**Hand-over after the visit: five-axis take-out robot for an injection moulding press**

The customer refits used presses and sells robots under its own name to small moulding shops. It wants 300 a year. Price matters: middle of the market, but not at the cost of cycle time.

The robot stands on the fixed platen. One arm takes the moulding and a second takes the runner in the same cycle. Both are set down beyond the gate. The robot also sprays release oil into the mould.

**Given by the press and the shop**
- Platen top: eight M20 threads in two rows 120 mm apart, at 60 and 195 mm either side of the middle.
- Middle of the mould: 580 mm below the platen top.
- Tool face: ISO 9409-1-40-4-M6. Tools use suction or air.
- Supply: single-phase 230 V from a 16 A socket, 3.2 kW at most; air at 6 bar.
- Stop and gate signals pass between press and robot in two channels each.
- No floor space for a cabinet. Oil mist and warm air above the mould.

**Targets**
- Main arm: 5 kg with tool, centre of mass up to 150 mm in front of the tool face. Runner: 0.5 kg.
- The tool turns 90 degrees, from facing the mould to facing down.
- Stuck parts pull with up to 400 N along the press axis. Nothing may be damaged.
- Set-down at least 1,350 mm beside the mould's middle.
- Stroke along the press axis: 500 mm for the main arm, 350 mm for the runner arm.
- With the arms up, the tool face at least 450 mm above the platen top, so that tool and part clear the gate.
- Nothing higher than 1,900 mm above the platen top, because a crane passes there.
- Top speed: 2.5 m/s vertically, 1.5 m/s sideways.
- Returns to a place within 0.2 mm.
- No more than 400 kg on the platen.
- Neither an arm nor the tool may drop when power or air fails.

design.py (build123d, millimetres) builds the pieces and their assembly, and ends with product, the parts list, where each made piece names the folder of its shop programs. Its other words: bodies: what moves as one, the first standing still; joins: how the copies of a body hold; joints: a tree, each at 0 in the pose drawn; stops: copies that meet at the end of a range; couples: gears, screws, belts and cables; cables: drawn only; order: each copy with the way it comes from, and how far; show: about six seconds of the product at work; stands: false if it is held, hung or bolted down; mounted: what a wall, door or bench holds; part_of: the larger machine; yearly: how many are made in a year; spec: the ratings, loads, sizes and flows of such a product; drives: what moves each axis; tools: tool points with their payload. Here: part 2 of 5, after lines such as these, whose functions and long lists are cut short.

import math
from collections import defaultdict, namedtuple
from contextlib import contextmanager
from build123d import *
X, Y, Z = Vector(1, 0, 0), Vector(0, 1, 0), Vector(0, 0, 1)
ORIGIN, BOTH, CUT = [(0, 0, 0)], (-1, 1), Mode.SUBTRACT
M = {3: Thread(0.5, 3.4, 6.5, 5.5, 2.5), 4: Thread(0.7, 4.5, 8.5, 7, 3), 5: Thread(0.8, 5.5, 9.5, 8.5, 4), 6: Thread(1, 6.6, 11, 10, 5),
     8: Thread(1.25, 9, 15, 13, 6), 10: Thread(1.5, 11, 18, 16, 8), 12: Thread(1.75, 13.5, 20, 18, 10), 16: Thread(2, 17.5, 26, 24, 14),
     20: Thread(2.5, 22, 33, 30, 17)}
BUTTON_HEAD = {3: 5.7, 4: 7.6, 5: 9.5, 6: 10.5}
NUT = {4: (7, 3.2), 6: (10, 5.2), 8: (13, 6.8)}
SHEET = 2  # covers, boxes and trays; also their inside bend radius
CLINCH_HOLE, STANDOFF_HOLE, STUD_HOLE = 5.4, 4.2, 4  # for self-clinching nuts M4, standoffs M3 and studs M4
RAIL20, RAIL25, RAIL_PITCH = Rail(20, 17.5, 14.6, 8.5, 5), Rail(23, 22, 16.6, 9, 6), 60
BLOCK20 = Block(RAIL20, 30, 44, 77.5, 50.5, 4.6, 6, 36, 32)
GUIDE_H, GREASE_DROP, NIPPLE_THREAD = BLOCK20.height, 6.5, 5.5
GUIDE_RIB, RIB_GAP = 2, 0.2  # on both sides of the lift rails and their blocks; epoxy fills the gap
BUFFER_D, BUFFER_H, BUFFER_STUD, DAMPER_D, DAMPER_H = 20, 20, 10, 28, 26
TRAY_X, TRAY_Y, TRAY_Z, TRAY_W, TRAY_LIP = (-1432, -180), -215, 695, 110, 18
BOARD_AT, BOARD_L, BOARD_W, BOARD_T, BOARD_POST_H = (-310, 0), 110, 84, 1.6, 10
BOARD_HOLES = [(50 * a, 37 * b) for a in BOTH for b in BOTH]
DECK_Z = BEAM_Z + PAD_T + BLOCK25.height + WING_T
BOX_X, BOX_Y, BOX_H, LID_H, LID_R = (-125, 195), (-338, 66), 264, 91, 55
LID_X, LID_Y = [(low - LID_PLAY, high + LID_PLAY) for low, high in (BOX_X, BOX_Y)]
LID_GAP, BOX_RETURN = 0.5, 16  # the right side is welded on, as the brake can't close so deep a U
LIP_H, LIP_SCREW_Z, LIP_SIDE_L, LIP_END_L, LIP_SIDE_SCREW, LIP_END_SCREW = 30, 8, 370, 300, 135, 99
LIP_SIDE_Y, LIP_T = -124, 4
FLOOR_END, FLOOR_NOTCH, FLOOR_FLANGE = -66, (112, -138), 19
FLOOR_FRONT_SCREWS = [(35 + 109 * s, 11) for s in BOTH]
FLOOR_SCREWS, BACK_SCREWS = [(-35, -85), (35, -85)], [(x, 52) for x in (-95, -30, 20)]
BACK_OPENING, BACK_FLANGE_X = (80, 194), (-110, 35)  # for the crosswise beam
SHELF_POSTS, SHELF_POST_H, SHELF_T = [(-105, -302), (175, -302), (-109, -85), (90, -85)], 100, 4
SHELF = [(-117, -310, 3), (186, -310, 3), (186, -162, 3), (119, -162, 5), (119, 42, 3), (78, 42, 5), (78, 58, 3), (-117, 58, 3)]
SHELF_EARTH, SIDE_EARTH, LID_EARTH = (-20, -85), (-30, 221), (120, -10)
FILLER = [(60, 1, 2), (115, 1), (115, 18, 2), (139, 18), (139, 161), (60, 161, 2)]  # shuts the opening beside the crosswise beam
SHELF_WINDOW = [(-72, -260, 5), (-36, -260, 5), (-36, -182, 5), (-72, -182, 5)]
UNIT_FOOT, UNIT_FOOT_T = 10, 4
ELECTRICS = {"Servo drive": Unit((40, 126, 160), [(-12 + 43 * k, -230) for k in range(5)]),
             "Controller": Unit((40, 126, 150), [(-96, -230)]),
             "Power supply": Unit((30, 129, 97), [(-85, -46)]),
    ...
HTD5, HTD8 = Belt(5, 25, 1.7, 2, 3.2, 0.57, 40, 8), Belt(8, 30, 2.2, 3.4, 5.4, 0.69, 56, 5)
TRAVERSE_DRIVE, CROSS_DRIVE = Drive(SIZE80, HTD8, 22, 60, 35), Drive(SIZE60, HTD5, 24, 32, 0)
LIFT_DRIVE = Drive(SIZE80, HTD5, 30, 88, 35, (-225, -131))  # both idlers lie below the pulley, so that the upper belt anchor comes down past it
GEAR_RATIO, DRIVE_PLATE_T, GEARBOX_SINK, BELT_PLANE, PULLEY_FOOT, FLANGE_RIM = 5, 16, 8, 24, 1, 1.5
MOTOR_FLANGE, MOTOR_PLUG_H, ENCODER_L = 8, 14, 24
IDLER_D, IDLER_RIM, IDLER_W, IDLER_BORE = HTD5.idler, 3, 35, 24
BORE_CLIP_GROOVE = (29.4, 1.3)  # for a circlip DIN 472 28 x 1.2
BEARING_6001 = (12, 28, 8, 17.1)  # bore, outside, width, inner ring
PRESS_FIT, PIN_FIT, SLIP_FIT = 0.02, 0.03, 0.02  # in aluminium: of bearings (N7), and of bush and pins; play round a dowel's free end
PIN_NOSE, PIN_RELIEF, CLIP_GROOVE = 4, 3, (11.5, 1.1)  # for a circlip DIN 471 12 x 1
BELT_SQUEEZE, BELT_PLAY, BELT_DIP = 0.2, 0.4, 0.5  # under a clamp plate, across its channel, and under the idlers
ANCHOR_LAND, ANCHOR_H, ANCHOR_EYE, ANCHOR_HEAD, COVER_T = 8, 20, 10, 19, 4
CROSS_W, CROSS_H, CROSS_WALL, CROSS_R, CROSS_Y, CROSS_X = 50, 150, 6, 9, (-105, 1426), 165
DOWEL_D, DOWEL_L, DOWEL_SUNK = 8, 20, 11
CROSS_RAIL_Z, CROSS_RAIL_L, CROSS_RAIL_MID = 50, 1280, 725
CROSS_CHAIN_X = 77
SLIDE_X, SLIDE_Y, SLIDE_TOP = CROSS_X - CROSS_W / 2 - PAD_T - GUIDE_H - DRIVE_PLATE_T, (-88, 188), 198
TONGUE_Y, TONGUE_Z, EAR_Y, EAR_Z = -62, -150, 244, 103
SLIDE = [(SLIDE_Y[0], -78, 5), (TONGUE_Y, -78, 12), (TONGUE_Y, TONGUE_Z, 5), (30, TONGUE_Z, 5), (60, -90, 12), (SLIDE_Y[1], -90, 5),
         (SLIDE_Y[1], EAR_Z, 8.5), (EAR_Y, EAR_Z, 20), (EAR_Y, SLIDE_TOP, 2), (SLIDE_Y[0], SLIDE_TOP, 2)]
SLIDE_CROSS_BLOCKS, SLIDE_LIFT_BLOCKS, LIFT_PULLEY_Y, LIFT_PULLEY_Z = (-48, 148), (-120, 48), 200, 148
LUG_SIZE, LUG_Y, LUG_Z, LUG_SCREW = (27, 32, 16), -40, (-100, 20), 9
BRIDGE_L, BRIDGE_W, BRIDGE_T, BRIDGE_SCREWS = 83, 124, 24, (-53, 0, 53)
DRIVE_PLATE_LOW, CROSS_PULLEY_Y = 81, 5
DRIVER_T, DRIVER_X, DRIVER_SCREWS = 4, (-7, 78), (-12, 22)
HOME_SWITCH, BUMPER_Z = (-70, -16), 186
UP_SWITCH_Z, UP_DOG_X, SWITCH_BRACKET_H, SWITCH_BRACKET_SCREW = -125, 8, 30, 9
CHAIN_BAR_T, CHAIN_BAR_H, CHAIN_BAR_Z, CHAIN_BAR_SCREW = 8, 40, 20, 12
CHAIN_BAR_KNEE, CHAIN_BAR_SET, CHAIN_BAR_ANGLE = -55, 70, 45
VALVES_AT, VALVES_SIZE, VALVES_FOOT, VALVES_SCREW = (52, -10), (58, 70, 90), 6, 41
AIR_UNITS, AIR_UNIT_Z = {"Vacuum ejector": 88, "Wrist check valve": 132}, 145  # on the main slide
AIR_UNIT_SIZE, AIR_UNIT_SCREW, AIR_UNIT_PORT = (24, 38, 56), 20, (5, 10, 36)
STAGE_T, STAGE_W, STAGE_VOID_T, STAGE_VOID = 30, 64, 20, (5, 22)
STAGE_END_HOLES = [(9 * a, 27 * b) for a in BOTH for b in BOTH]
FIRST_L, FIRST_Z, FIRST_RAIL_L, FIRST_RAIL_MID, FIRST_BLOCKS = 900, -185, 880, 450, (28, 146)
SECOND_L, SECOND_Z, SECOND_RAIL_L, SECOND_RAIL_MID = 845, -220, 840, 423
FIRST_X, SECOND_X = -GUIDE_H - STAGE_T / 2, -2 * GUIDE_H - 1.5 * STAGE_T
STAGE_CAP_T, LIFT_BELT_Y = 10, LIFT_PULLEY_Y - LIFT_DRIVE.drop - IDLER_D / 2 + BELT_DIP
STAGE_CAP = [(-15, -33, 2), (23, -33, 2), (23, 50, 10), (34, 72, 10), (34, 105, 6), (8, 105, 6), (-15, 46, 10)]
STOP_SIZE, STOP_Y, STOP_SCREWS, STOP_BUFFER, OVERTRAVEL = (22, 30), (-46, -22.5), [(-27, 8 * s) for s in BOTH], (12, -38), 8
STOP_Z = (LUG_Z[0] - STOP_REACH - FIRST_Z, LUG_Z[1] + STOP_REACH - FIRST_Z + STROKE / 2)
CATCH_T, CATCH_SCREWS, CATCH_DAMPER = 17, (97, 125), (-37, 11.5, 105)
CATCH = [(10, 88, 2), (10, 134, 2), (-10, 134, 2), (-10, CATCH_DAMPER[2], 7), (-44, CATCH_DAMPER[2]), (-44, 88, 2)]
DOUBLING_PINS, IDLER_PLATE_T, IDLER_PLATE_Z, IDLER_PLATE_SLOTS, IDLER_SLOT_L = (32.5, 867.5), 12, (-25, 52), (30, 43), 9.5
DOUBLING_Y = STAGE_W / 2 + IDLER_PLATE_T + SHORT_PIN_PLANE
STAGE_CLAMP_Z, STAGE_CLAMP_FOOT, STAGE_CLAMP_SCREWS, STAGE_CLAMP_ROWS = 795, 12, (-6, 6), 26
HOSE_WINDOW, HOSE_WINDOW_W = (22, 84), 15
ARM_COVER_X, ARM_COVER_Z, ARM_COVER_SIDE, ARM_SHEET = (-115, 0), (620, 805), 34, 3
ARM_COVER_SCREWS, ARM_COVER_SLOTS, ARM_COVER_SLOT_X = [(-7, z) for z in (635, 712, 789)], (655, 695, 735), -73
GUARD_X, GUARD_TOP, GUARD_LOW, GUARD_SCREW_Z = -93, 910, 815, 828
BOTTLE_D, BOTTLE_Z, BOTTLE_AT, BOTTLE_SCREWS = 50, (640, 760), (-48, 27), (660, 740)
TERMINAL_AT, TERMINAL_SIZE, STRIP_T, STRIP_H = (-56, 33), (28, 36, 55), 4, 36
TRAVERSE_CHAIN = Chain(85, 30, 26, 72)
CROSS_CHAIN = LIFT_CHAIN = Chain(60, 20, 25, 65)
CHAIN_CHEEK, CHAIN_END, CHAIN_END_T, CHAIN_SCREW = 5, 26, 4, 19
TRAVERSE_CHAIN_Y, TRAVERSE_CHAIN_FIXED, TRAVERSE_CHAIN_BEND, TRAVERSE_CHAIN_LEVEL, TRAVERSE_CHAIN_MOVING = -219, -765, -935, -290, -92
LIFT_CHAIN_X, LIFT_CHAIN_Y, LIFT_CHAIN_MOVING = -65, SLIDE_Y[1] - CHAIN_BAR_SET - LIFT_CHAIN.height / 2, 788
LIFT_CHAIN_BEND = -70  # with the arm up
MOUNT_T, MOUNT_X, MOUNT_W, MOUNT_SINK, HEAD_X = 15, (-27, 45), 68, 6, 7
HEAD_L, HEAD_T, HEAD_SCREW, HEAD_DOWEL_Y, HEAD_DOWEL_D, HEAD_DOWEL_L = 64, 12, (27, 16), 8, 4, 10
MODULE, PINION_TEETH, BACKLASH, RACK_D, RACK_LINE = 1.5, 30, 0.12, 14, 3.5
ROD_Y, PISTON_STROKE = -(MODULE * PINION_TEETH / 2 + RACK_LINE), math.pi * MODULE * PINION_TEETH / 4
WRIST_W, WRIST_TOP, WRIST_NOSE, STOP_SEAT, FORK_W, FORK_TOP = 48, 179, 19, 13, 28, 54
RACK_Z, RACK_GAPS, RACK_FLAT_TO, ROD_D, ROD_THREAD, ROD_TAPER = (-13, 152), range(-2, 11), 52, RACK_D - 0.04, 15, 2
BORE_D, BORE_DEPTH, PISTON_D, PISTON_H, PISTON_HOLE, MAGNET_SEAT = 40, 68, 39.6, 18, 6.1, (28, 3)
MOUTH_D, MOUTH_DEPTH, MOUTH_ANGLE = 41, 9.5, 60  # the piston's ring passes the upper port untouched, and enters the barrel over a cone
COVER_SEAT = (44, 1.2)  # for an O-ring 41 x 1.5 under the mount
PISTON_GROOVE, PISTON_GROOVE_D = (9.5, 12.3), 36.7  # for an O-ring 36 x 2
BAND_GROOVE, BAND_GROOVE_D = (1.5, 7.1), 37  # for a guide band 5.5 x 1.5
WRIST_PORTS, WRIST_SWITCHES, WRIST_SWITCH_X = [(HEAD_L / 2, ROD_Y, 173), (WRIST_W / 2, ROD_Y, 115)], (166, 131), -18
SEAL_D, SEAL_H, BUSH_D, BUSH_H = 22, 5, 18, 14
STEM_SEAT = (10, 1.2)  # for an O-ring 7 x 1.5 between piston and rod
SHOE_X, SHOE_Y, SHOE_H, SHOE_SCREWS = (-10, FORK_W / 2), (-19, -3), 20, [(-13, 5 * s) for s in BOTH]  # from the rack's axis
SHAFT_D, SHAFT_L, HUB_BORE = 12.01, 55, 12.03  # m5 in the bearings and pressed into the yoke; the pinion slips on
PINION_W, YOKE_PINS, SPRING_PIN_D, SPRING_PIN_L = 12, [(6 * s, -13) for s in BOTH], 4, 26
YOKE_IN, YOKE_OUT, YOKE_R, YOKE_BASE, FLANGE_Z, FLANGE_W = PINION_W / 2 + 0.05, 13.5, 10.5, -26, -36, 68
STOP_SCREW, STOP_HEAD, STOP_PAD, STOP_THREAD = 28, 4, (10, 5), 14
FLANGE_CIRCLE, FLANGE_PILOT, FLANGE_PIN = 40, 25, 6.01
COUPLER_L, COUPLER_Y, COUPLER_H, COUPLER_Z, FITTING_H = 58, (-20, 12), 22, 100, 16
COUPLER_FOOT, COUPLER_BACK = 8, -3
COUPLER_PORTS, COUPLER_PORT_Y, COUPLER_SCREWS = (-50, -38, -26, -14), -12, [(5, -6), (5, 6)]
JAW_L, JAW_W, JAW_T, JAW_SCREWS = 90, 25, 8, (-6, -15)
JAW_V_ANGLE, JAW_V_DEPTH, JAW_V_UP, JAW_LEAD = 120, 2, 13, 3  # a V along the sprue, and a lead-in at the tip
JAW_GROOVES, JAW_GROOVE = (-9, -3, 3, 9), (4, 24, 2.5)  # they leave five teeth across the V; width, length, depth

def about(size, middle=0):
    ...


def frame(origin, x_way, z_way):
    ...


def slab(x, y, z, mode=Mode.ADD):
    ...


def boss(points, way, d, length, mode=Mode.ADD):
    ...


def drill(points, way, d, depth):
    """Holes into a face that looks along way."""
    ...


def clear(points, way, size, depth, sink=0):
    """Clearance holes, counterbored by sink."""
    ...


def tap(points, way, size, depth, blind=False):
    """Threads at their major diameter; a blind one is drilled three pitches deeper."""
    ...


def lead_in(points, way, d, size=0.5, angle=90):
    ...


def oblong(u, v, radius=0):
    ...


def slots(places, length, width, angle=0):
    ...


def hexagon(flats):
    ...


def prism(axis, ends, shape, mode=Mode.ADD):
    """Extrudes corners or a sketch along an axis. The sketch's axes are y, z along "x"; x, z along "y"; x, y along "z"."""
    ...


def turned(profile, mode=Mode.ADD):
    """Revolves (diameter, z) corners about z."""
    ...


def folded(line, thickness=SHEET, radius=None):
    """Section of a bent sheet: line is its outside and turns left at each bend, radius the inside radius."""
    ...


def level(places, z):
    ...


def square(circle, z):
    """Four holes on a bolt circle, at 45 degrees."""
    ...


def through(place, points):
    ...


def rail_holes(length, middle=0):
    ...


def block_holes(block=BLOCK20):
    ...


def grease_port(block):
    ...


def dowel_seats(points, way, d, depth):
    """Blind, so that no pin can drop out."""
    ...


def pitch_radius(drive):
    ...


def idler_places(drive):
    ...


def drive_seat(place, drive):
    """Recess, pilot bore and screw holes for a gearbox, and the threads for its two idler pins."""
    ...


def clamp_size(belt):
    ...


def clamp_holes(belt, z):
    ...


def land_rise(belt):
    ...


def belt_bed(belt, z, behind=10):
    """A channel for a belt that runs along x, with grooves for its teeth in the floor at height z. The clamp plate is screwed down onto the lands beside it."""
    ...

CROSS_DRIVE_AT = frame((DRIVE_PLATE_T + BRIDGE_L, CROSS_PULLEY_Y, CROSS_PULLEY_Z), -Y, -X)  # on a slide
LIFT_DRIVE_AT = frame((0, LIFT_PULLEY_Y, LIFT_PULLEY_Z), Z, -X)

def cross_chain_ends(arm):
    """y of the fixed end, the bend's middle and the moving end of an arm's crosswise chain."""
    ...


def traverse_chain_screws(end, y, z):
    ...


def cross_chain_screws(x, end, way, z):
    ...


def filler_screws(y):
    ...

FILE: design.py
def make_box_back():
    (left, right), back = (BOX_X[0] + SHEET, BOX_X[1] - SHEET), BOX_Y[1]
    with BuildPart() as panel:
        prism("y", (back - SHEET, back), [(left, 0), (BACK_OPENING[0], 0), (*BACK_OPENING, 5), (right, BACK_OPENING[1]), (right, BOX_H), (left, BOX_H)])
        slab((BACK_FLANGE_X[0] - 3, BACK_FLANGE_X[1] + 3), (back - SHEET, back), (0, 7), CUT)  # leaves a relief at each end of the flange
        prism("x", BACK_FLANGE_X, folded([(back - 24, 0), (back, 0), (back, 10)]))
        clear(level(BACK_SCREWS, 0), -Z, 6, SHEET)
        drill(filler_screws(back), Y, CLINCH_HOLE, SHEET)
    return panel.part


def make_box_filler():
    with BuildPart() as filler:
        prism("y", (0, SHEET), FILLER)
        clear(filler_screws(0), -Y, 4, SHEET)
    return filler.part


def make_box_floor():
    (left, right), front = (BOX_X[0] + 2.5 * SHEET, BOX_X[1] - 2.5 * SHEET), BOX_Y[0] + SHEET
    with BuildPart() as floor:
        prism("x", (left, right), folded([(front, FLOOR_FLANGE), (front, 0), (FLOOR_END, 0)]))
        prism("z", (0, SHEET), oblong((FLOOR_NOTCH[0], right + 10), (FLOOR_NOTCH[1], 0), 4), CUT)
        drill([(x, front, z) for x, z in FLOOR_FRONT_SCREWS], -Y, CLINCH_HOLE, SHEET)
        clear(level(FLOOR_SCREWS + SHELF_POSTS, 0), -Z, 6, SHEET)
        clear(traverse_chain_screws(TRAVERSE_CHAIN_MOVING, TRAVERSE_CHAIN_Y, 0), -Z, 4, SHEET)
    return floor.part


def make_side_lip(length=LIP_SIDE_L, screw=LIP_SIDE_SCREW):
    with BuildPart() as lip:
        prism("y", (0, LIP_T), oblong(about(length), about(LIP_H), 3))
        tap([(s * screw, 0, LIP_SCREW_Z) for s in BOTH], -Y, 4, LIP_T)
    return lip.part


def make_end_lip():
    return make_side_lip(LIP_END_L, LIP_END_SCREW)


def make_box_lid():
    (left, right), (front, back) = LID_X, LID_Y
    with BuildPart() as lid:
        prism("y", (front + SHEET, back - SHEET), folded([(right, LID_GAP), (right, LID_H), (left, LID_H), (left, LID_GAP)], radius=LID_R - SHEET))
        clear([(right, LIP_SIDE_Y + s * LIP_SIDE_SCREW, LIP_SCREW_Z) for s in BOTH], X, 4, right - left)
        drill(level([LID_EARTH], LID_H), Z, STUD_HOLE, SHEET)
    return lid.part


def make_lid_end():
    left, right = LID_X
    with BuildPart() as end:
        prism("y", (0, SHEET), [(right, LID_GAP), (right, LID_H, LID_R), (left, LID_H, LID_R), (left, LID_GAP)])
        clear([(sum(BOX_X) / 2 + s * LIP_END_SCREW, 0, LIP_SCREW_Z) for s in BOTH], -Y, 4, SHEET)
    return end.part


def unit_screws(unit, place=(0, 0), z=0):
    return [(place[0] + s * (unit.size[0] - UNIT_FOOT) / 2, place[1] - s * (unit.size[1] - UNIT_FOOT) / 2, z) for s in BOTH]


def make_shelf():
    with BuildPart() as shelf:
        prism("z", (0, SHELF_T), SHELF)
        prism("z", (0, SHELF_T), SHELF_WINDOW, CUT)
        clear(level(SHELF_POSTS, 0), -Z, 6, SHELF_T)
        tap([point for unit in ELECTRICS.values() for place in unit.places for point in unit_screws(unit, place)] + level([SHELF_EARTH], 0), -Z, 4, SHELF_T)
    return shelf.part


# ---------------------------------------------------------------- Arm slides

def slide_cross_screws(x):
    return [(x, y + a, s * CROSS_RAIL_Z + b) for y in SLIDE_CROSS_BLOCKS for s in BOTH for a, b in block_holes()]


def lift_block_screws(x, heights):
    return [(x, b, z + a) for z in heights for a, b in block_holes()]


def lug_screws(x):
    return [(x, LUG_Y + s * LUG_SCREW, z) for z in LUG_Z for s in BOTH]


def bridge_screws(x):
    return [(x, y, SLIDE_TOP - BRIDGE_T / 2) for y in BRIDGE_SCREWS]


def switch_bracket_screws(y):
    return [(DRIVE_PLATE_T / 2, y, UP_SWITCH_Z + s * SWITCH_BRACKET_SCREW) for s in BOTH]


def air_unit_screws(x):
    return [(x, y, AIR_UNIT_Z + s * AIR_UNIT_SCREW) for y in AIR_UNITS.values() for s in BOTH]


BUMPER_AT, UP_SWITCH_AT = (DRIVE_PLATE_T / 2, EAR_Y, BUMPER_Z), (SECOND_X + UP_DOG_X, TONGUE_Y - STRIP_T, UP_SWITCH_Z)
UP_DOG_AT = (UP_DOG_X, -STAGE_W / 2, UP_SWITCH_Z - SECOND_Z)  # on the second stage
SLIDE_CLAMP_AT = frame((0, DOUBLING_Y, LIFT_PULLEY_Z + sum(LIFT_DRIVE.idlers) / 2), Z, -X)
SLIDE_CLAMP_H = -FIRST_X - IDLER_D / 2 - HTD5.body


def make_main_slide(main=True):
    thick = DRIVE_PLATE_T
    with BuildPart() as slide:
        prism("x", (0, thick), SLIDE)
        for z in SLIDE_LIFT_BLOCKS:
            for s in BOTH:
                slab((-GUIDE_RIB, 1), (s * (BLOCK20.width / 2 + RIB_GAP), s * (BLOCK20.width / 2 + GUIDE_RIB)), about(BLOCK20.steel, z))
        drive_seat(LIFT_DRIVE_AT, LIFT_DRIVE)
        clear(slide_cross_screws(0), -X, 5, thick, sink=9)
        clear(lift_block_screws(thick, SLIDE_LIFT_BLOCKS) + lug_screws(thick), X, 5, thick, sink=9)
        clear(bridge_screws(0), -X, 6, thick, sink=7)
        tap(through(SLIDE_CLAMP_AT, clamp_holes(HTD5, 0)), -X, 4, thick)
        tap([(0, *HOME_SWITCH)], -X, 8, thick)  # M8 x 1
        tap([(thick / 2, SLIDE_Y[1], CHAIN_BAR_Z + s * CHAIN_BAR_SCREW) for s in BOTH], Y, 5, 12, blind=True)
        tap(switch_bracket_screws(TONGUE_Y), -Y, 5, 13, blind=True)
        if main:
            tap(air_unit_screws(0), -X, 4, thick)
        else:
            tap([BUMPER_AT], Y, 6, 12, blind=True)
    return slide.part


def make_runner_slide():
    return make_main_slide(main=False)


def make_switch_bracket():
    x, y, z = UP_SWITCH_AT
    with BuildPart() as strip:
        prism("y", (y, TONGUE_Y), oblong((x - 10, DRIVE_PLATE_T), about(SWITCH_BRACKET_H, z), 3))
        clear(switch_bracket_screws(y), -Y, 5, STRIP_T)
        tap([UP_SWITCH_AT], -Y, 8, STRIP_T)  # M8 x 1
    return strip.part


def make_stop_lug():
    with BuildPart() as lug:
        slab((-LUG_SIZE[0], 0), about(LUG_SIZE[1]), about(LUG_SIZE[2]))
        tap([(0, s * LUG_SCREW, 0) for s in BOTH], X, 5, 12, blind=True)
    return lug.part


def valve_screws(z):
    return [(VALVES_AT[0], VALVES_AT[1] + s * VALVES_SCREW, z) for s in BOTH]


def make_bridge():
    near, far = DRIVE_PLATE_T, DRIVE_PLATE_T + BRIDGE_L
    with BuildPart() as bridge:
        slab((near, far), about(BRIDGE_W), (SLIDE_TOP - BRIDGE_T, SLIDE_TOP))
        tap(bridge_screws(near), -X, 6, 13, blind=True)
        tap(bridge_screws(far), X, 6, 13, blind=True)
        tap(valve_screws(SLIDE_TOP), Z, 5, 12, blind=True)
    return bridge.part


def make_drive_plate():
    near = DRIVE_PLATE_T + BRIDGE_L
    with BuildPart() as plate:
        prism("x", (near, near + DRIVE_PLATE_T), oblong(about(BRIDGE_W), (DRIVE_PLATE_LOW, SLIDE_TOP), 2))
        drive_seat(CROSS_DRIVE_AT, CROSS_DRIVE)
        clear(bridge_screws(near + DRIVE_PLATE_T), X, 6, DRIVE_PLATE_T, sink=7)
        tap([(near + DRIVE_PLATE_T / 2, y, DRIVE_PLATE_LOW) for y in DRIVER_SCREWS], -Z, 4, 7, blind=True)
    return plate.part


DRIVER_AT = (1.5 * DRIVE_PLATE_T + BRIDGE_L, 0, DRIVE_PLATE_LOW - DRIVER_T)
DRIVER_CHAIN_X = CROSS_X + CROSS_CHAIN_X - SLIDE_X - DRIVER_AT[0]


def make_chain_driver():
    with BuildPart() as driver:
        prism("z", (0, DRIVER_T), oblong(DRIVER_X, about(BRIDGE_W), 3))
        clear([(0, y, 0) for y in DRIVER_SCREWS], -Z, 4, DRIVER_T)
        for way in BOTH:
            clear(cross_chain_screws(DRIVER_CHAIN_X, -way * BRIDGE_W / 2, way, 0), -Z, 4, DRIVER_T)
    return driver.part


def make_chain_bar():
    chain_x = SECOND_X + LIFT_CHAIN_X
    t, low, end, angle = CHAIN_BAR_T, -CHAIN_BAR_SET, chain_x - LIFT_CHAIN.width / 2, math.radians(CHAIN_BAR_ANGLE)
    knee, heel, mitre = CHAIN_BAR_KNEE, CHAIN_BAR_KNEE + low / math.tan(angle), t * math.tan(angle / 2)
    with BuildPart() as bar:
        prism("z", about(CHAIN_BAR_H), [(DRIVE_PLATE_T, 0), (knee, 0, t), (heel, low, 2 * t), (end, low),
                                        (end, low + t), (heel - mitre, low + t, t), (knee - mitre, t, 2 * t), (DRIVE_PLATE_T, t)])
        clear([(DRIVE_PLATE_T / 2, 0, s * CHAIN_BAR_SCREW) for s in BOTH], -Y, 5, CHAIN_BAR_T)
        clear([(chain_x + s * CHAIN_SCREW, low, 0) for s in BOTH], -Y, 4, CHAIN_BAR_T)
    return bar.part


def make_slide_clamp():
    (length, width), land = clamp_size(HTD5), SLIDE_CLAMP_H + land_rise(HTD5)
    with BuildPart() as clamp:
        slab(about(length), about(width), (0, land))
        belt_bed(HTD5, SLIDE_CLAMP_H)
        clear(clamp_holes(HTD5, 0), -Z, 4, land)
    return clamp.part


# ---------------------------------------------------------------- Telescope

def stage_section():
    with BuildSketch() as section:
        RectangleRounded(STAGE_T, STAGE_W, 2)
        with Locations(*[(a * STAGE_T / 2, s * (guide.width + RIB_GAP + GUIDE_RIB) / 2) for a, guide in ((1, RAIL20), (-1, BLOCK20)) for s in BOTH]):
            Rectangle(2 * GUIDE_RIB, GUIDE_RIB - RIB_GAP)  # ribs beside the rail in front and the blocks behind
        with Locations(*[(0, s * sum(STAGE_VOID) / 2) for s in BOTH]):
            RectangleRounded(STAGE_VOID_T, STAGE_VOID[1] - STAGE_VOID[0], 1, mode=CUT)
    return section.sketch


def idler_plate_places():
    return [Pos(0, STAGE_W / 2, DOUBLING_PINS[0]), Pos(0, STAGE_W / 2, DOUBLING_PINS[1]) * Rot(0, 180, 0)]


def make_first_stage():
    side, wall, end_wall = STAGE_T / 2, (STAGE_T - STAGE_VOID_T) / 2, STAGE_W / 2 - STAGE_VOID[1]
    with BuildPart() as stage:
        prism("z", (0, FIRST_L), stage_section())
        tap([(side, 0, z) for z in rail_holes(FIRST_RAIL_L, FIRST_RAIL_MID)], X, 5, 12, blind=True)
        tap([(side, y, middle + z) for middle in STOP_Z for y, z in STOP_SCREWS], X, 5, 14, blind=True)
        tap([(0, STAGE_W / 2, z) for z in CATCH_SCREWS], Y, 8, end_wall)
        clear(lift_block_screws(side + GUIDE_RIB, FIRST_BLOCKS), X, 5, STAGE_T + GUIDE_RIB, sink=wall + GUIDE_RIB)  # the heads pass the near wall and bear on the far one
        for place in idler_plate_places():
            tap(through(place, [(0, 0, z) for z in IDLER_PLATE_SLOTS]), Y, 5, end_wall)
        tap(level(STAGE_END_HOLES, 0), -Z, 5, 12, blind=True)
        tap(level(STAGE_END_HOLES, FIRST_L), Z, 5, 12, blind=True)
    return stage.part


def stage_clamp_screws(y):
    return [(x, y, z) for x in STAGE_CLAMP_SCREWS for z in about(STAGE_CLAMP_ROWS, STAGE_CLAMP_Z)]


def stage_dowels(z):
    return [(0, s * STAGE_END_HOLES[-1][1], z) for s in BOTH]


def make_second_stage():
    side, edge, land = STAGE_T / 2, STAGE_W / 2, STAGE_END_HOLES[-1][1]
    with BuildPart() as stage:
        prism("z", (0, SECOND_L), stage_section())
        slab((-side - GUIDE_RIB, -side), (STAGE_VOID[1], edge), BOTTLE_Z, CUT)  # the oil bottle's foot lies flat here
        tap([(side, 0, z) for z in rail_holes(SECOND_RAIL_L, SECOND_RAIL_MID)], X, 5, 12, blind=True)
        tap([(side, s * land, GUARD_SCREW_Z) for s in BOTH], X, 4, 8, blind=True)
        tap([(-side, BOTTLE_AT[1], z) for z in BOTTLE_SCREWS], -X, 4, 8, blind=True)
        tap(stage_clamp_screws(edge) + [(x, edge, TERMINAL_AT[1]) for x in STAGE_CLAMP_SCREWS], Y, 5, edge - STAGE_VOID[1])
        tap([UP_DOG_AT], -Y, 5, edge - STAGE_VOID[1])
        dowel_seats(stage_dowels(0), -Z, HEAD_DOWEL_D + SLIP_FIT, HEAD_DOWEL_L - 2)
        lead_in(stage_dowels(HEAD_DOWEL_L - 1.5), -Z, 0, HEAD_DOWEL_D / 2 - 0.1, 118)  # the drill's point
        tap([(x, -edge, z) for x, z in ARM_COVER_SCREWS], -Y, 4, edge - STAGE_VOID[1])
        tap(level(STAGE_END_HOLES, 0), -Z, 5, 12, blind=True)
        prism("x", (-side, 0), slots([(s * sum(STAGE_VOID) / 2, sum(HOSE_WINDOW) / 2) for s in BOTH], HOSE_WINDOW[1] - HOSE_WINDOW[0], HOSE_WINDOW_W, 90), CUT)
    return stage.part


LIFT_ANCHOR = (-FIRST_X - BELT_PLANE, LIFT_BELT_Y - HTD5.body - ANCHOR_LAND)  # where the anchors' undersides lie on the first stage
JACK_Y = STAGE_W / 2 + IDLER_PLATE_T / 2


def make_stage_cap():
    with BuildPart() as cap:
        prism("z", (0, STAGE_CAP_T), STAGE_CAP)
        clear(level(STAGE_END_HOLES + [(0, JACK_Y)], 0), -Z, 5, STAGE_CAP_T)
        clear([(LIFT_ANCHOR[0], LIFT_ANCHOR[1] + ANCHOR_EYE, 0)], -Z, 8, STAGE_CAP_T)
    return cap.part


def make_stage_stop():
    with BuildPart() as stop:
        slab((0, STOP_SIZE[0]), STOP_Y, about(STOP_SIZE[1]))
        clear([(STOP_SIZE[0], y, z) for y, z in STOP_SCREWS], X, 5, STOP_SIZE[0])
        tap([(*STOP_BUFFER, STOP_SIZE[1] / 2)], Z, 6, STOP_SIZE[1])
    return stop.part


def make_stage_catch():
    """The lower stop of the second stage: its belt clamp lands here if the doubling belt is off."""
    with BuildPart() as catch:
        prism("y", (0, CATCH_T), CATCH)
        clear([(0, 0, z) for z in CATCH_SCREWS], -Y, 8, CATCH_T)
        tap([CATCH_DAMPER], Z, 6, CATCH_DAMPER[2] - CATCH[0][1])
    return catch.part


def make_idler_plate():
    with BuildPart() as plate:
        slab(about(STAGE_T), (0, IDLER_PLATE_T), IDLER_PLATE_Z)
        prism("y", (0, IDLER_PLATE_T), slots([(0, z) for z in IDLER_PLATE_SLOTS], IDLER_SLOT_L, M[5].clear, 90), CUT)
        tap(ORIGIN, -Y, 10, IDLER_PLATE_T)
        tap([(0, IDLER_PLATE_T / 2, IDLER_PLATE_Z[0])], -Z, 5, 10, blind=True)
    return plate.part


STAGE_CLAMP_AT = frame((0, DOUBLING_Y, STAGE_CLAMP_Z), -Z, X)
STAGE_CLAMP_H = FIRST_X - SECOND_X - IDLER_D / 2 - HTD5.body
STAGE_CLAMP_BACK = STAGE_CLAMP_H - 14


def make_stage_clamp():
    (length, width), sole = clamp_size(HTD5), STAGE_W / 2 - DOUBLING_Y
    back, land = STAGE_CLAMP_BACK, STAGE_CLAMP_H + land_rise(HTD5)
    with BuildPart() as clamp:
        prism("x", about(length), [(sole, -STAGE_T / 2), (sole + STAGE_CLAMP_FOOT, -STAGE_T / 2), (sole + STAGE_CLAMP_FOOT, back), (width / 2, back), (width / 2, land), (sole, land)])
        belt_bed(HTD5, STAGE_CLAMP_H)
        tap(clamp_holes(HTD5, land), Z, 4, 9, blind=True)
        clear([(x, sole, z) for x in about(STAGE_CLAMP_ROWS) for z in STAGE_CLAMP_SCREWS], -Y, 5, STAGE_CLAMP_FOOT)
    return clamp.part


def lift_chain_screws(y):
    return [(LIFT_CHAIN_X + s * CHAIN_SCREW, y, LIFT_CHAIN_MOVING - CHAIN_END / 2) for s in BOTH]


def make_arm_cover():
    (left, right), (low, high), front = ARM_COVER_X, ARM_COVER_Z, -STAGE_W / 2 - ARM_SHEET
    back = front + ARM_COVER_SIDE
    with BuildPart() as cover:
        prism("z", ARM_COVER_Z, folded([(left, back), (left, front), (right, front)], ARM_SHEET))
        for z, s in ((low, 1), (high, -1)):
            prism("x", (left, left + ARM_SHEET), [(front + 14, z), (back, z), (back, z + s * 30)], CUT)
        prism("y", (front, front + ARM_SHEET), slots([(ARM_COVER_SLOT_X, z) for z in ARM_COVER_SLOTS], 52, 5), CUT)
        prism("y", (front, front + ARM_SHEET), slots([(LIFT_CHAIN_X, LIFT_CHAIN_MOVING - CHAIN_END / 2)], 2 * CHAIN_SCREW + 10, M[4].clear), CUT)
        prism("x", (left, left + ARM_SHEET), slots([(front + 20, z + 18) for z in ARM_COVER_SLOTS], 26, 4, 55), CUT)
        clear([(x, front, z) for x, z in ARM_COVER_SCREWS], -Y, 4, ARM_SHEET)
    return cover.part


def make_hose_guard():
    right = STAGE_T / 2 + ARM_SHEET
    with BuildPart() as guard:
        prism("y", about(STAGE_W), folded([(right, GUARD_LOW), (right, GUARD_TOP), (GUARD_X, GUARD_TOP), (GUARD_X, GUARD_LOW - 5)], ARM_SHEET))
        prism("x", (GUARD_X, GUARD_X + ARM_SHEET), slots([(0, GUARD_LOW + 18 * k) for k in (1, 2, 3)], 36, 4), CUT)
        prism("x", (STAGE_T / 2, right), oblong(about(RAIL20.width + 2 * GUIDE_RIB + 2), (GUARD_LOW - 10, SECOND_L + 2), 2), CUT)  # for the rail and its ribs
        clear([(right, s * STAGE_END_HOLES[-1][1], GUARD_SCREW_Z) for s in BOTH], X, 4, ARM_SHEET)
    return guard.part


def terminal_screws(y):
    return [(TERMINAL_AT[0] + 9 * s, y, TERMINAL_AT[1]) for s in BOTH]


def make_terminal_bracket():
    edge = STAGE_W / 2
    with BuildPart() as strip:
        prism("y", (edge, edge + STRIP_T), oblong((TERMINAL_AT[0] - TERMINAL_SIZE[0] / 2, STAGE_T / 2), about(STRIP_H, TERMINAL_AT[1]), 3))
        clear([(x, edge, TERMINAL_AT[1]) for x in STAGE_CLAMP_SCREWS], -Y, 5, STRIP_T)
        clear(terminal_screws(edge), -Y, 4, STRIP_T)
    return strip.part


# ---------------------------------------------------------------- Wrist and runner jaws

def head_screws(x, y, z):
    return [(x + a * HEAD_SCREW[0], y + b * HEAD_SCREW[1], z) for a in BOTH for b in BOTH]


def head_dowels(x, y, z):
    return [(x + s * HEAD_SCREW[0], y + s * HEAD_DOWEL_Y, z) for s in BOTH]


def make_head_mount():
    """Carries the wrist, whose cylinder it closes, or the runner gripper."""
    with BuildPart() as mount:
        prism("z", (-MOUNT_T, 0), oblong(MOUNT_X, about(MOUNT_W), 3))
        clear(head_screws(HEAD_X, 0, 0), Z, 5, MOUNT_T)
        clear(level(STAGE_END_HOLES, -MOUNT_T), -Z, 5, MOUNT_T, sink=MOUNT_SINK)
        for points, way in ((stage_dowels(0), Z), (head_dowels(HEAD_X, 0, -MOUNT_T), -Z)):
            dowel_seats(points, way, HEAD_DOWEL_D - PRESS_FIT, HEAD_DOWEL_L / 2)
    return mount.part


STOP_SCREWS_AT = [([(s * (WRIST_W + FORK_W) / 4, y, z) for s in BOTH], way) for y, z, way in ((-STOP_SCREW, -STOP_SEAT, -Z), (STOP_SEAT, STOP_SCREW, Y))]


def make_wrist_cylinder():
    half, top, nose, stop = WRIST_W / 2, [(0, ROD_Y, WRIST_TOP)], WRIST_NOSE, STOP_SEAT
    (back, front), (_, outside, width, _) = about(WRIST_W, ROD_Y), BEARING_6001
    with BuildPart() as housing:
        prism("x", about(WRIST_W), [(back, WRIST_TOP), (back, -stop, 5), (-14, -stop, 9), (-8, -nose, 10), (nose, -nose, nose), (nose, 8, 10), (stop, 14, 9),
                                    (stop, 40, 8), (front, 62, 20), (front, WRIST_TOP)])
        slab(about(HEAD_L), (back, front), (WRIST_TOP - HEAD_T, WRIST_TOP))
        slab(about(FORK_W), (back, nose), (-nose, FORK_TOP), CUT)
        drill(top, Z, BORE_D, BORE_DEPTH)
        drill(top, Z, MOUTH_D, MOUTH_DEPTH)
        lead_in([(0, ROD_Y, WRIST_TOP - MOUTH_DEPTH)], Z, BORE_D, (MOUTH_D - BORE_D) / 2, MOUTH_ANGLE)
        drill(top, Z, *COVER_SEAT)
        drill(top, Z, RACK_D + 0.5, WRIST_TOP - FORK_TOP)
        for z, way, d, depth in ((WRIST_TOP - BORE_DEPTH, Z, SEAL_D, SEAL_H), (FORK_TOP, -Z, BUSH_D - PIN_FIT, BUSH_H)):
            drill([(0, ROD_Y, z)], way, d, depth)
            lead_in([(0, ROD_Y, z)], way, d)
        tap(head_screws(0, ROD_Y, WRIST_TOP), Z, 5, HEAD_T)
        drill(head_dowels(0, ROD_Y, WRIST_TOP), Z, HEAD_DOWEL_D + SLIP_FIT, HEAD_T)
        drill([(half, 0, 0)], X, IDLER_BORE, WRIST_W)  # leaves a shoulder for each bearing
        for s in BOTH:
            drill([(s * half, 0, 0)], s * X, outside - PRESS_FIT, width)
            lead_in([(s * half, 0, 0)], s * X, outside - PRESS_FIT)
        for port in WRIST_PORTS:
            tap([port], X, 5, port[0] - BORE_D / 2 + 1)
        clear([(half, ROD_Y + y, z) for y, z in SHOE_SCREWS], X, 5, half - FORK_W / 2)
        tap([(-half, ROD_Y + y, COUPLER_Z + z) for y, z in COUPLER_SCREWS], -X, 4, 9, blind=True)
        tap([(WRIST_SWITCH_X, back, z - 6) for z in WRIST_SWITCHES], -Y, 3, 6, blind=True)
        for points, way in STOP_SCREWS_AT:
            tap(points, way, 6, 12, blind=True)
    return housing.part

def make_wrist_piston():
    seat, step = MAGNET_SEAT
    grooves = [corner for (low, high), root in ((BAND_GROOVE, BAND_GROOVE_D), (PISTON_GROOVE, PISTON_GROOVE_D)) for corner in ((PISTON_D, low), (root, low), (root, high), (PISTON_D, high))]
    with BuildPart() as piston:
        turned([(PISTON_HOLE, 0), (PISTON_D - 1, 0), (PISTON_D, 0.5), *grooves, (PISTON_D, PISTON_H - step), (seat, PISTON_H - step), (seat, PISTON_H), (PISTON_HOLE, PISTON_H)])
        drill(ORIGIN, -Z, *STEM_SEAT)
    return piston.part


def make_wrist_rack():
    low, high = RACK_Z
    pitch, slope = math.pi * MODULE, math.tan(math.radians(20))
    half = lambda y: pitch / 4 + BACKLASH / 2 + (y - RACK_LINE) * slope
    root, out = RACK_LINE - 1.25 * MODULE, RACK_LINE + MODULE
    with BuildPart() as rack:
        turned([(0, low), (ROD_D - 2, low), (ROD_D, low + 1), (ROD_D, high - ROD_TAPER), (ROD_D - 1, high), (0, high)])
        slab(about(RACK_D), (out, RACK_D), (low, RACK_FLAT_TO), CUT)
        for z in [k * pitch for k in RACK_GAPS]:
            prism("x", about(RACK_D), [(root, z - half(root)), (out, z - half(out)), (out, z + half(out)), (root, z + half(root))], CUT)
        tap([(0, 0, high)], Z, 6, ROD_THREAD, blind=True)
    return rack.part


def make_rack_shoe():
    """Backs the rack behind the mesh, so that the piston takes no side load."""
    with BuildPart() as shoe:
        slab(SHOE_X, SHOE_Y, about(SHOE_H))
        drill([(0, 0, SHOE_H / 2)], Z, RACK_D + 0.04, SHOE_H)
        tap([(SHOE_X[1], y, z) for y, z in SHOE_SCREWS], X, 5, 12, blind=True)
    return shoe.part


def involute_wheel(module, teeth, backlash):
    """Spur teeth of 20 degrees, one of them on +x."""
    radius, angle = module * teeth / 2, math.radians(20)
    base, root, tip = radius * math.cos(angle), radius - 1.25 * module, radius + module
    involute = lambda a: math.tan(a) - a
    half = lambda r: (math.pi * module / 2 - backlash) / (2 * radius) + involute(angle) - involute(math.acos(min(base / r, 1)))
    polar = lambda r, a: (r * math.cos(a), r * math.sin(a))
    radii, step = [base + (tip - base) * (k / 4) ** 2 for k in range(5)], 2 * math.pi / teeth
    with BuildSketch() as wheel:
        with BuildLine():
            for a in [k * step for k in range(teeth)]:
                for s in BOTH:
                    Line(polar(root, a + s * half(base)), polar(base, a + s * half(base)))
                    Spline(*[polar(r, a + s * half(r)) for r in radii])
                ThreePointArc(polar(tip, a - half(tip)), polar(tip, a), polar(tip, a + half(tip)))
                ThreePointArc(polar(root, a + half(base)), polar(root, a + step / 2), polar(root, a + step - half(base)))
        make_face()
    return wheel.sketch


def make_wrist_pinion():
    with BuildPart() as pinion:
        prism("z", about(PINION_W), involute_wheel(MODULE, PINION_TEETH, BACKLASH))
        drill([(0, 0, PINION_W / 2)], Z, HUB_BORE, PINION_W)
        drill([(-y, -z, PINION_W / 2) for y, z in YOKE_PINS], Z, SPRING_PIN_D, PINION_W)
    return pinion.part


def make_wrist_shaft():
    end, d, groove, (root, clip) = SHAFT_L / 2, SHAFT_D, WRIST_W / 2, CLIP_GROOVE
    half = [(d, groove), (root, groove), (root, groove + clip), (d, groove + clip), (d, end - 0.5), (d - 1, end), (0, end)]
    with BuildPart() as shaft:
        turned([(size, -z) for size, z in half[::-1]] + half)
    return shaft.part


def make_tool_flange():
    """The flip yoke. Its face is ISO 9409-1-40-4-M6."""
    with BuildPart() as yoke:
        prism("z", (FLANGE_Z, YOKE_BASE), oblong(about(WRIST_W), about(FLANGE_W), 3))
        for s in BOTH:
            prism("x", (s * YOKE_IN, s * YOKE_OUT), [(-YOKE_R, YOKE_BASE), (YOKE_R, YOKE_BASE), (YOKE_R, YOKE_R, 9), (-YOKE_R, YOKE_R, 9)])
        drill([(YOKE_OUT, 0, 0)], X, SHAFT_D - PIN_FIT, 2 * YOKE_OUT)
        lead_in([(YOKE_OUT, 0, 0)], X, SHAFT_D - PIN_FIT)
        drill([(YOKE_OUT, y, z) for y, z in YOKE_PINS], X, SPRING_PIN_D, 2 * YOKE_OUT)
        drill([(0, 0, FLANGE_Z)], -Z, FLANGE_PILOT, 4)
        lead_in([(0, 0, FLANGE_Z)], -Z, FLANGE_PILOT)
        tap(square(FLANGE_CIRCLE, FLANGE_Z), -Z, 6, YOKE_BASE - FLANGE_Z)
        drill([(0, FLANGE_CIRCLE / 2, FLANGE_Z)], -Z, FLANGE_PIN, YOKE_BASE - FLANGE_Z)
    return yoke.part


def make_coupler_block():
    with BuildPart() as block:
        prism("z", about(COUPLER_H), oblong((-COUPLER_L, 0), COUPLER_Y))
        slab((-COUPLER_L, -COUPLER_FOOT), (COUPLER_BACK, COUPLER_Y[1]), about(COUPLER_H), CUT)
        tap([(x, COUPLER_PORT_Y, COUPLER_H / 2) for x in COUPLER_PORTS], Z, 5, COUPLER_H)
        clear([(0, y, z) for y, z in COUPLER_SCREWS], X, 4, COUPLER_FOOT)
    return block.part


def make_runner_jaw():
    face, tip, run, (wide, long, deep) = -JAW_T, -JAW_L, math.tan(math.radians(JAW_V_ANGLE / 2)), JAW_GROOVE
    low, high = about(2 * run * JAW_V_DEPTH, tip + JAW_V_UP)
    with BuildPart() as jaw:
        prism("y", about(JAW_W), [(0, 0), (face, 0), (face, high), (face + JAW_V_DEPTH, tip + JAW_V_UP), (face, low), (face, tip + run * JAW_LEAD), (face + JAW_LEAD, tip), (0, tip)])
        prism("x", (face, face + deep), slots([(y, tip) for y in JAW_GROOVES], 2 * long, wide, 90), CUT)
        tap([(0, 0, z) for z in JAW_SCREWS], X, 4, JAW_T)
    return jaw.part


def make_relay_board():
    with BuildPart() as board:
        slab(about(BOARD_L), about(BOARD_W), (0, BOARD_T))
        drill(level(BOARD_HOLES, 0), -Z, 3.2, BOARD_T)
    return board.part


# ---------------------------------------------------------------- Bought: fasteners, bearings, guides

def make_cap_screw(size, length):
    head = M[size].head
    with BuildPart() as screw:
        turned([(0, -length), (size, -length), (size, 0), (head, 0), (head, 0.9 * size), (head - 0.2 * size, size), (0, size)])
        prism("z", (0.45 * size, size), hexagon(M[size].key), CUT)
    return screw.part


def make_button_screw(size, length):
    head, high = BUTTON_HEAD[size], 0.55 * size
    with BuildPart() as screw:
        turned([(0, -length), (size, -length), (size, 0), (head, 0), (head, 0.2 * high), (0.82 * head, 0.65 * high), (0.5 * head, high), (0, high)])
        prism("z", (0.4 * high, high), hexagon(0.6 * size), CUT)
    return screw.part


def make_nut(size, flats=None, high=None):
    flats, high = (flats, high) if flats else NUT[size]
    with BuildPart() as nut:
        prism("z", (0, high), hexagon(flats))
        boss(ORIGIN, Z, size, high, CUT)
    return nut.part


def make_ring(bore, outside, high):
    """Washers, shims, bushes, seals, magnets and pins."""
    with BuildPart() as ring:
        turned([(bore, 0), (outside, 0), (outside, high), (bore, high)])
    return ring.part


def make_bearing_ring(bearing, inner):
    bore, outside, width, race = bearing
    return make_ring(bore, race, width) if inner else make_ring(race + 0.6, outside, width)


def make_o_ring(bore, cord):
    with BuildPart() as ring:
        Torus((bore + cord) / 2, cord / 2)
    return ring.part


def make_circlip():
    with BuildPart() as clip:
        boss(ORIGIN, Z, 15.6, 1)
        slab((4, 9), about(7), (0, 1))
        boss(ORIGIN, Z, 11.5, 1, CUT)
        slab((0, 10), about(1.5), (0, 1), CUT)
    return clip.part


def make_bore_circlip():
    with BuildPart() as clip:
        boss(ORIGIN, Z, BORE_CLIP_GROOVE[0], 1.2)
        boss([(0.4, 0, 0)], Z, 24.4, 1.2, CUT)
        boss([(11.5, 4.5 * s, 0) for s in BOTH], Z, 4, 1.2)
        boss([(11.5, 4.5 * s, 0) for s in BOTH], Z, 2, 1.2, CUT)
        slab((0, 16), about(5.4), (0, 1.2), CUT)
    return clip.part


def make_diamond_pin():
    with BuildPart() as pin:
        boss(ORIGIN, Z, DOWEL_D, DOWEL_L)
        for s in BOTH:
            prism("z", (DOWEL_SUNK, DOWEL_L), [(-6, 0.1 * s), (0, 3 * s), (6, 0.1 * s), (6, 6 * s), (-6, 6 * s)], CUT)
    return pin.part


def make_clinch_nut():
    with BuildPart() as nut:
        turned([(4, -0.9), (CLINCH_HOLE, -0.9), (CLINCH_HOLE, 0), (7.9, 0), (7.9, 2), (4, 2)])
    return nut.part


def make_post(size, flats, high, stud=0):
    with BuildPart() as post:
        prism("z", (0, high), hexagon(flats))
        drill([(0, 0, high)], Z, size, 12)
        boss(ORIGIN, -Z, size, stud) if stud else drill(ORIGIN, -Z, size, 12)
    return post.part


def make_buffer():
    with BuildPart() as buffer:
        turned([(0, -BUFFER_STUD), (6, -BUFFER_STUD), (6, 0), (BUFFER_D, 0), (BUFFER_D, BUFFER_H - 2), (BUFFER_D - 4, BUFFER_H), (0, BUFFER_H)])
    return buffer.part


def make_damper():
    end = DAMPER_D - 8
    with BuildPart() as damper:
        turned([(0, -BUFFER_STUD), (6, -BUFFER_STUD), (6, 0), (end, 0), (DAMPER_D, 9), (DAMPER_D, DAMPER_H - 9), (end, DAMPER_H), (end - 8, DAMPER_H), (end - 8, 8), (0, 8)])
    return damper.part


def make_stop_screw():
    with BuildPart() as screw:
        prism("z", (0, STOP_HEAD), hexagon(NUT[6][0]))
        boss(ORIGIN, -Z, 6, STOP_THREAD)
    return screw.part


def rail_section(rail, play=0):
    w, n, h = rail.width / 2 + play, rail.waist / 2 + play, rail.height
    half = [(w, 0), (w, 0.45 * h + play), (n, 0.58 * h + play), (n, 0.68 * h - play), (w, 0.8 * h - play), (w, h - 1 + play), (w - 1, h + play)]
    return half + [(-y, z) for y, z in half[::-1]]


def make_rail(rail, length):
    holes = [(x, 0, rail.height) for x in rail_holes(length)]
    with BuildPart() as bar:
        prism("x", about(length), rail_section(rail))
        drill(holes, Z, rail.screw + 1, rail.height)
        drill(holes, Z, M[rail.screw].sink, rail.sink)
    return bar.part


def make_guide_block(block):
    with BuildPart() as body:
        slab(about(block.steel), about(block.width), (block.gap, block.height))
        slab(about(block.length), about(block.width - 1.4), (block.gap, block.height - 1.3))  # end caps with wipers
        prism("x", about(block.length), rail_section(block.rail, 0.05), CUT)
        drill(level(block_holes(block), block.height), Z, block.rail.screw, block.thread)
        drill([grease_port(block)], -X, 6, 7.5)
    return body.part


def make_grease_nipple(flats=7, body=3, angle=0, knee=3, foot=0):
    """DIN 71412, M6."""
    lean = math.radians(angle)
    along, across = (math.sin(lean), 0, math.cos(lean)), (math.cos(lean), 0, -math.sin(lean))
    with BuildPart() as nipple:
        boss(ORIGIN, -Z, 6, NIPPLE_THREAD)
        chamfer(nipple.edges().group_by(Axis.Z)[0], 0.6)
        prism("z", (0, body), hexagon(flats).rotate(Axis.Z, 30))
        with BuildSketch(Plane(origin=(0, 0, knee), x_dir=across, z_dir=-Y)):  # half the head
            Polygon((0, 0), (3, 0), *[(r, foot + z) for r, z in ((3, 0), (2.45, 1.4), (2.45, 2.8), (3.25, 3.8), (3.25, 4.9), (1.6, 7.5), (0, 7.5))], align=None)
        revolve(axis=Axis((0, 0, knee), along))
        with Locations(Plane(origin=(0, 0, knee), x_dir=across, z_dir=along).offset(foot + 7.5)):
            Cylinder(1, 1, mode=CUT)
            with Locations((0, 0, -0.9)):
                Sphere(0.9)  # the ball that closes it
        drill([(0, 0, -NIPPLE_THREAD)], -Z, 2.5, NIPPLE_THREAD + knee)
    return nipple.part


def make_angled_grease_nipple():
    return make_grease_nipple(9, 12.5, 90, 8, 4.5)


def make_grease_fitting():
    with BuildPart() as fitting:
        prism("z", (0, 8), hexagon(10))
        boss(ORIGIN, -Z, 6, 5)
        boss(ORIGIN, Z, 7, 22)
        prism("z", (16, 30), hexagon(10))
    return fitting.part


# ---------------------------------------------------------------- Bought: servos, gearboxes, pulleys, belts, chains

def gearbox_back(box):
    return -GEARBOX_SINK - box.length


def hub_screw(box):
    return box.motor_shaft / 2 + 4.5, 4, gearbox_back(box) + 11


def make_gearbox(box):
    face, back = -GEARBOX_SINK, gearbox_back(box)
    with BuildPart() as case:
        boss([(0, 0, face)], Z, box.pilot - 0.03, 3)
        boss([(0, 0, face)], -Z, box.size, box.barrel)
        prism("z", (back, face - box.barrel), oblong(about(box.size + 1), about(box.size + 1), 5))
        drill([(0, 0, 0)], Z, box.shaft + 5.1, 30)
        drill([(0, 0, face - 20)], Z, box.size - 14, box.barrel - 20)
        drill([(0, 0, back)], -Z, box.motor_shaft + 12.1, box.length - box.barrel)
        drill([(0, 0, back)], -Z, box.motor_shaft + 27, 19)
        drill([(0, 0, back)], -Z, box.motor_pilot, 3.5)
        boss([hub_screw(box)], Y, 8, box.size, CUT)  # for the key
        drill(square(box.circle, face), Z, box.screw, 10)
        drill(square(box.motor_circle, back), -Z, box.motor_screw, 12)
    return case.part


def make_gearbox_output(box):
    end = box.reach - GEARBOX_SINK
    with BuildPart() as shaft:
        turned([(0, -44), (box.size - 18, -44), (box.size - 18, -28.05), (box.shaft + 5, -28.05), (box.shaft + 5, PULLEY_FOOT), (box.shaft, PULLEY_FOOT),
                (box.shaft, end - 0.5), (box.shaft - 1, end), (0, end)])
        slab((0, box.shaft / 2 + 2), about(box.key), (PULLEY_FOOT + 2, end - 2))  # its key, DIN 6885
        drill([(0, 0, end)], Z, box.screw, 19)
    return shaft.part


def make_gearbox_input(box):
    back, wall = gearbox_back(box) + 4, 0.05 - GEARBOX_SINK - box.barrel
    with BuildPart() as sun:
        turned([(0, back), (box.motor_shaft + 24, back), (box.motor_shaft + 24, back + 14), (box.motor_shaft + 12, back + 14), (box.motor_shaft + 12, wall),
                (box.motor_shaft + 18, wall), (box.motor_shaft + 18, -44.1), (0, -44.1)])
        drill([(0, 0, back)], -Z, box.motor_shaft, 27)
        slab((0, box.size), about(1.5), (back, back + 14), CUT)  # clamping hub
        boss([hub_screw(box)], Y, 7.5, 20, CUT)
        clear([hub_screw(box)], Y, 4, 4)
        drill([hub_screw(box)], Y, 4, 24)
    return sun.part


def motor_plugs(drive):
    """Tops of the power plug and the encoder plug."""
    box = drive.gearbox
    tail = gearbox_back(box) - box.motor - drive.brake
    return [(0, box.size / 2 + MOTOR_PLUG_H, z) for z in (tail + ENCODER_L + 22, tail + ENCODER_L / 2)]


def make_servo(drive):
    box, face = drive.gearbox, gearbox_back(drive.gearbox)
    tail, half, notch = face - box.motor - drive.brake, box.size / 2, box.motor_circle / math.sqrt(8) - 6
    with BuildPart() as motor:
        prism("z", (face - MOTOR_FLANGE, face), oblong(about(box.size), about(box.size), 5))
        boss([(0, 0, face)], Z, box.motor_pilot - 0.03, 3)
        for u, v in ((half, notch), (notch, half)):  # stator and brake
            prism("z", (tail + ENCODER_L, face - MOTOR_FLANGE), oblong((-u, u), (-v, v), 3))
        boss([(0, 0, tail)], Z, box.size - 6, ENCODER_L)  # encoder cap
        for _, top, z in motor_plugs(drive):
            slab(about(22), (half - 8, top), about(16, z))
        drill(square(box.motor_circle, face), Z, M[box.motor_screw].clear, MOTOR_FLANGE)
        drill([(0, 0, face + 3)], Z, box.motor_shaft + 0.1, box.motor - 10)
        drill([(0, 0, face - 18)], Z, box.rotor + 1, 46)
    return motor.part


def make_servo_rotor(drive):
    box, face = drive.gearbox, gearbox_back(drive.gearbox)
    with BuildPart() as rotor:
        boss([(0, 0, face + 30)], -Z, box.motor_shaft, box.motor + 16)
        boss([(0, 0, face - 18.05)], -Z, box.rotor, 45.9)
    return rotor.part


def pulley_top(drive):
    return BELT_PLANE + drive.belt.width / 2 + 1 + FLANGE_RIM


def make_pulley(drive):
    belt, box = drive.belt, drive.gearbox
    tip, (low, high) = pitch_radius(drive) - belt.pitch_line, about(belt.width + 2, BELT_PLANE)
    with BuildSketch() as teeth:
        Circle(tip)
        with PolarLocations(tip, drive.teeth, start_angle=90):
            Trapezoid(1.4 * belt.groove, 2 * belt.tooth + 0.4, 74, rotation=90, mode=CUT)
    with BuildPart() as pulley:
        prism("z", (low, high), teeth.sketch)
        boss([(0, 0, low - FLANGE_RIM), (0, 0, high)], Z, round(2 * tip + 4.4), FLANGE_RIM)
        boss([(0, 0, PULLEY_FOOT)], Z, box.shaft + 14, low - PULLEY_FOOT)
        boss(ORIGIN, Z, box.shaft, pulley_top(drive), CUT)
        slab((0, box.shaft / 2 + 2.3), about(box.key), (0, pulley_top(drive)), CUT)
    return pulley.part


def tooth(belt, at, along, out):
    """Four corners of a belt tooth that stands on the land at a point."""
    base, tip = belt.groove / 2 - 0.15, belt.groove / 4
    return [tuple(at + along * u + out * v)[:2] for u, v in ((-base, -0.15), (-tip, belt.tooth), (tip, belt.tooth), (base, -0.15))]


def make_belt(belt, span):
    """An open belt from anchor to anchor, teeth down."""
    end, count = clamp_size(belt)[0] / 2, round(span / belt.pitch)
    teeth = [(x, min(z, 0)) for k in range(count + belt.grip) for x, z in tooth(belt, X * (belt.pitch * (k - (belt.grip - 1) / 2)), X, -Y)]
    with BuildPart() as strip:
        prism("y", about(belt.width), [(-end, belt.body), (-end, 0), *teeth, (span + end, 0), (span + end, belt.body)])
    return strip.part


def make_belt_bight(drive):
    belt, (first, last) = drive.belt, [Vector(place) for place in idler_places(drive)]
    tip, land, wide = pitch_radius(drive) - belt.pitch_line, belt.idler / 2 + belt.body, about(belt.width, BELT_PLANE)
    leaves, meets = [math.degrees(math.atan2(-idler.Y, -idler.X) + s * math.acos((tip + land) / idler.length)) for s, idler in zip(BOTH, (first, last))]
    with BuildSketch() as band:
        with BuildLine():
            for back in (0, belt.body):
                arcs = [CenterArc(first, land - back, -90, leaves + 90), CenterArc((0, 0), tip + back, meets - 180, 360 + leaves - meets), CenterArc(last, land - back, meets, 270 - meets)]
                Line(arcs[0] @ 1, arcs[1] @ 1)
                Line(arcs[1] @ 0, arcs[2] @ 0)
            for idler in (first, last):
                Line(idler - Y * land, idler - Y * (land - belt.body))
        make_face()
    with BuildPart() as bight:
        prism("z", wide, band.sketch)
        slab((first.X - land, last.X + land), (-drive.drop - belt.idler, BELT_DIP + 0.1 - drive.drop - belt.idler / 2), wide, CUT)
        for angle in [360 * k / drive.teeth - 90 for k in range(drive.teeth)]:
            if meets - 180 < angle < leaves + 180:
                out = X.rotate(Axis.Z, angle)
                prism("z", wide, tooth(belt, out * tip, out.cross(Z), -out))
    return bight.part


def make_doubling_belt():
    """Endless, with its teeth outward; x runs from the lower idler to the upper."""
    span, land = DOUBLING_PINS[1] - DOUBLING_PINS[0], IDLER_D / 2 + HTD5.body
    edge = []
    for start, along, out in ((Vector(), X, -Y), (X * span, -X, Y)):
        for k in range(round(span / HTD5.pitch)):
            edge += tooth(HTD5, start + along * (k * HTD5.pitch) + out * (land + 0.15), along, out)
        for turn in [180 * k / 13 for k in range(13)]:
            edge += tooth(HTD5, start + along * span + out.rotate(Axis.Z, turn) * (land + 0.15), along.rotate(Axis.Z, turn), out.rotate(Axis.Z, turn))
    with BuildPart() as belt:
        prism("z", about(HTD5.width), edge)
        prism("z", about(HTD5.width), slots([(span / 2, 0)], span + IDLER_D, IDLER_D), CUT)
    return belt.part


def chain_line(chain, lower, upper):
    """Middle line of an energy chain: along +x from its fixed end to x = 0, round the bend, and back through the points of upper."""
    top = (0, 2 * chain.radius)
    with BuildLine() as line:
        Line((-lower, 0), (0, 0))
        ThreePointArc((0, 0), (chain.radius, chain.radius), top)
        Polyline(top, *[(-back, top[1] + rise) for back, rise in upper])
    return line.wire()


def traverse_chain_line():
    rise = DECK_Z - TRAY_Z - 2 * TRAVERSE_CHAIN.radius
    return chain_line(TRAVERSE_CHAIN, TRAVERSE_CHAIN_FIXED - TRAVERSE_CHAIN_BEND, [(x - TRAVERSE_CHAIN_BEND, rise) for x in (TRAVERSE_CHAIN_LEVEL, TRAVERSE_CHAIN_MOVING)])


def cross_chain_line(arm):
    fixed, bend, moving = cross_chain_ends(arm)
    return chain_line(CROSS_CHAIN, abs(bend - fixed), [(abs(bend - moving), 0)])


def lift_chain_line(arm):
    bend = LIFT_CHAIN_BEND - arm.lowered / 2
    return chain_line(LIFT_CHAIN, CHAIN_BAR_Z + CHAIN_END / 2 - bend, [(SECOND_Z + LIFT_CHAIN_MOVING - arm.lowered - bend, 0)])


def chain_bracket_holes(chain):
    return [(CHAIN_END / 2, -chain.height / 2, s * CHAIN_SCREW) for s in BOTH]


def make_chain_bracket(chain=CROSS_CHAIN):
    sole, inside = -chain.height / 2, chain.width - 2 * CHAIN_CHEEK
    with BuildPart() as bracket:
        slab((0, CHAIN_END), (sole, -sole - 1), about(chain.width))
        slab((0, CHAIN_END), (sole + CHAIN_END_T, -sole), about(inside + 5), CUT)
        drill(chain_bracket_holes(chain), -Y, 4, CHAIN_END_T)
        for z in (-12, -4, 4, 12):  # comb, to which the cables are tied
            slab((0, 7), (sole, sole + CHAIN_END_T), about(3, z), CUT)
        for s in BOTH:  # pins for the end link
            boss([(CHAIN_END - 7, 0, s * (inside / 2 + 0.5))], s * Z, 6, 3)
    return bracket.part
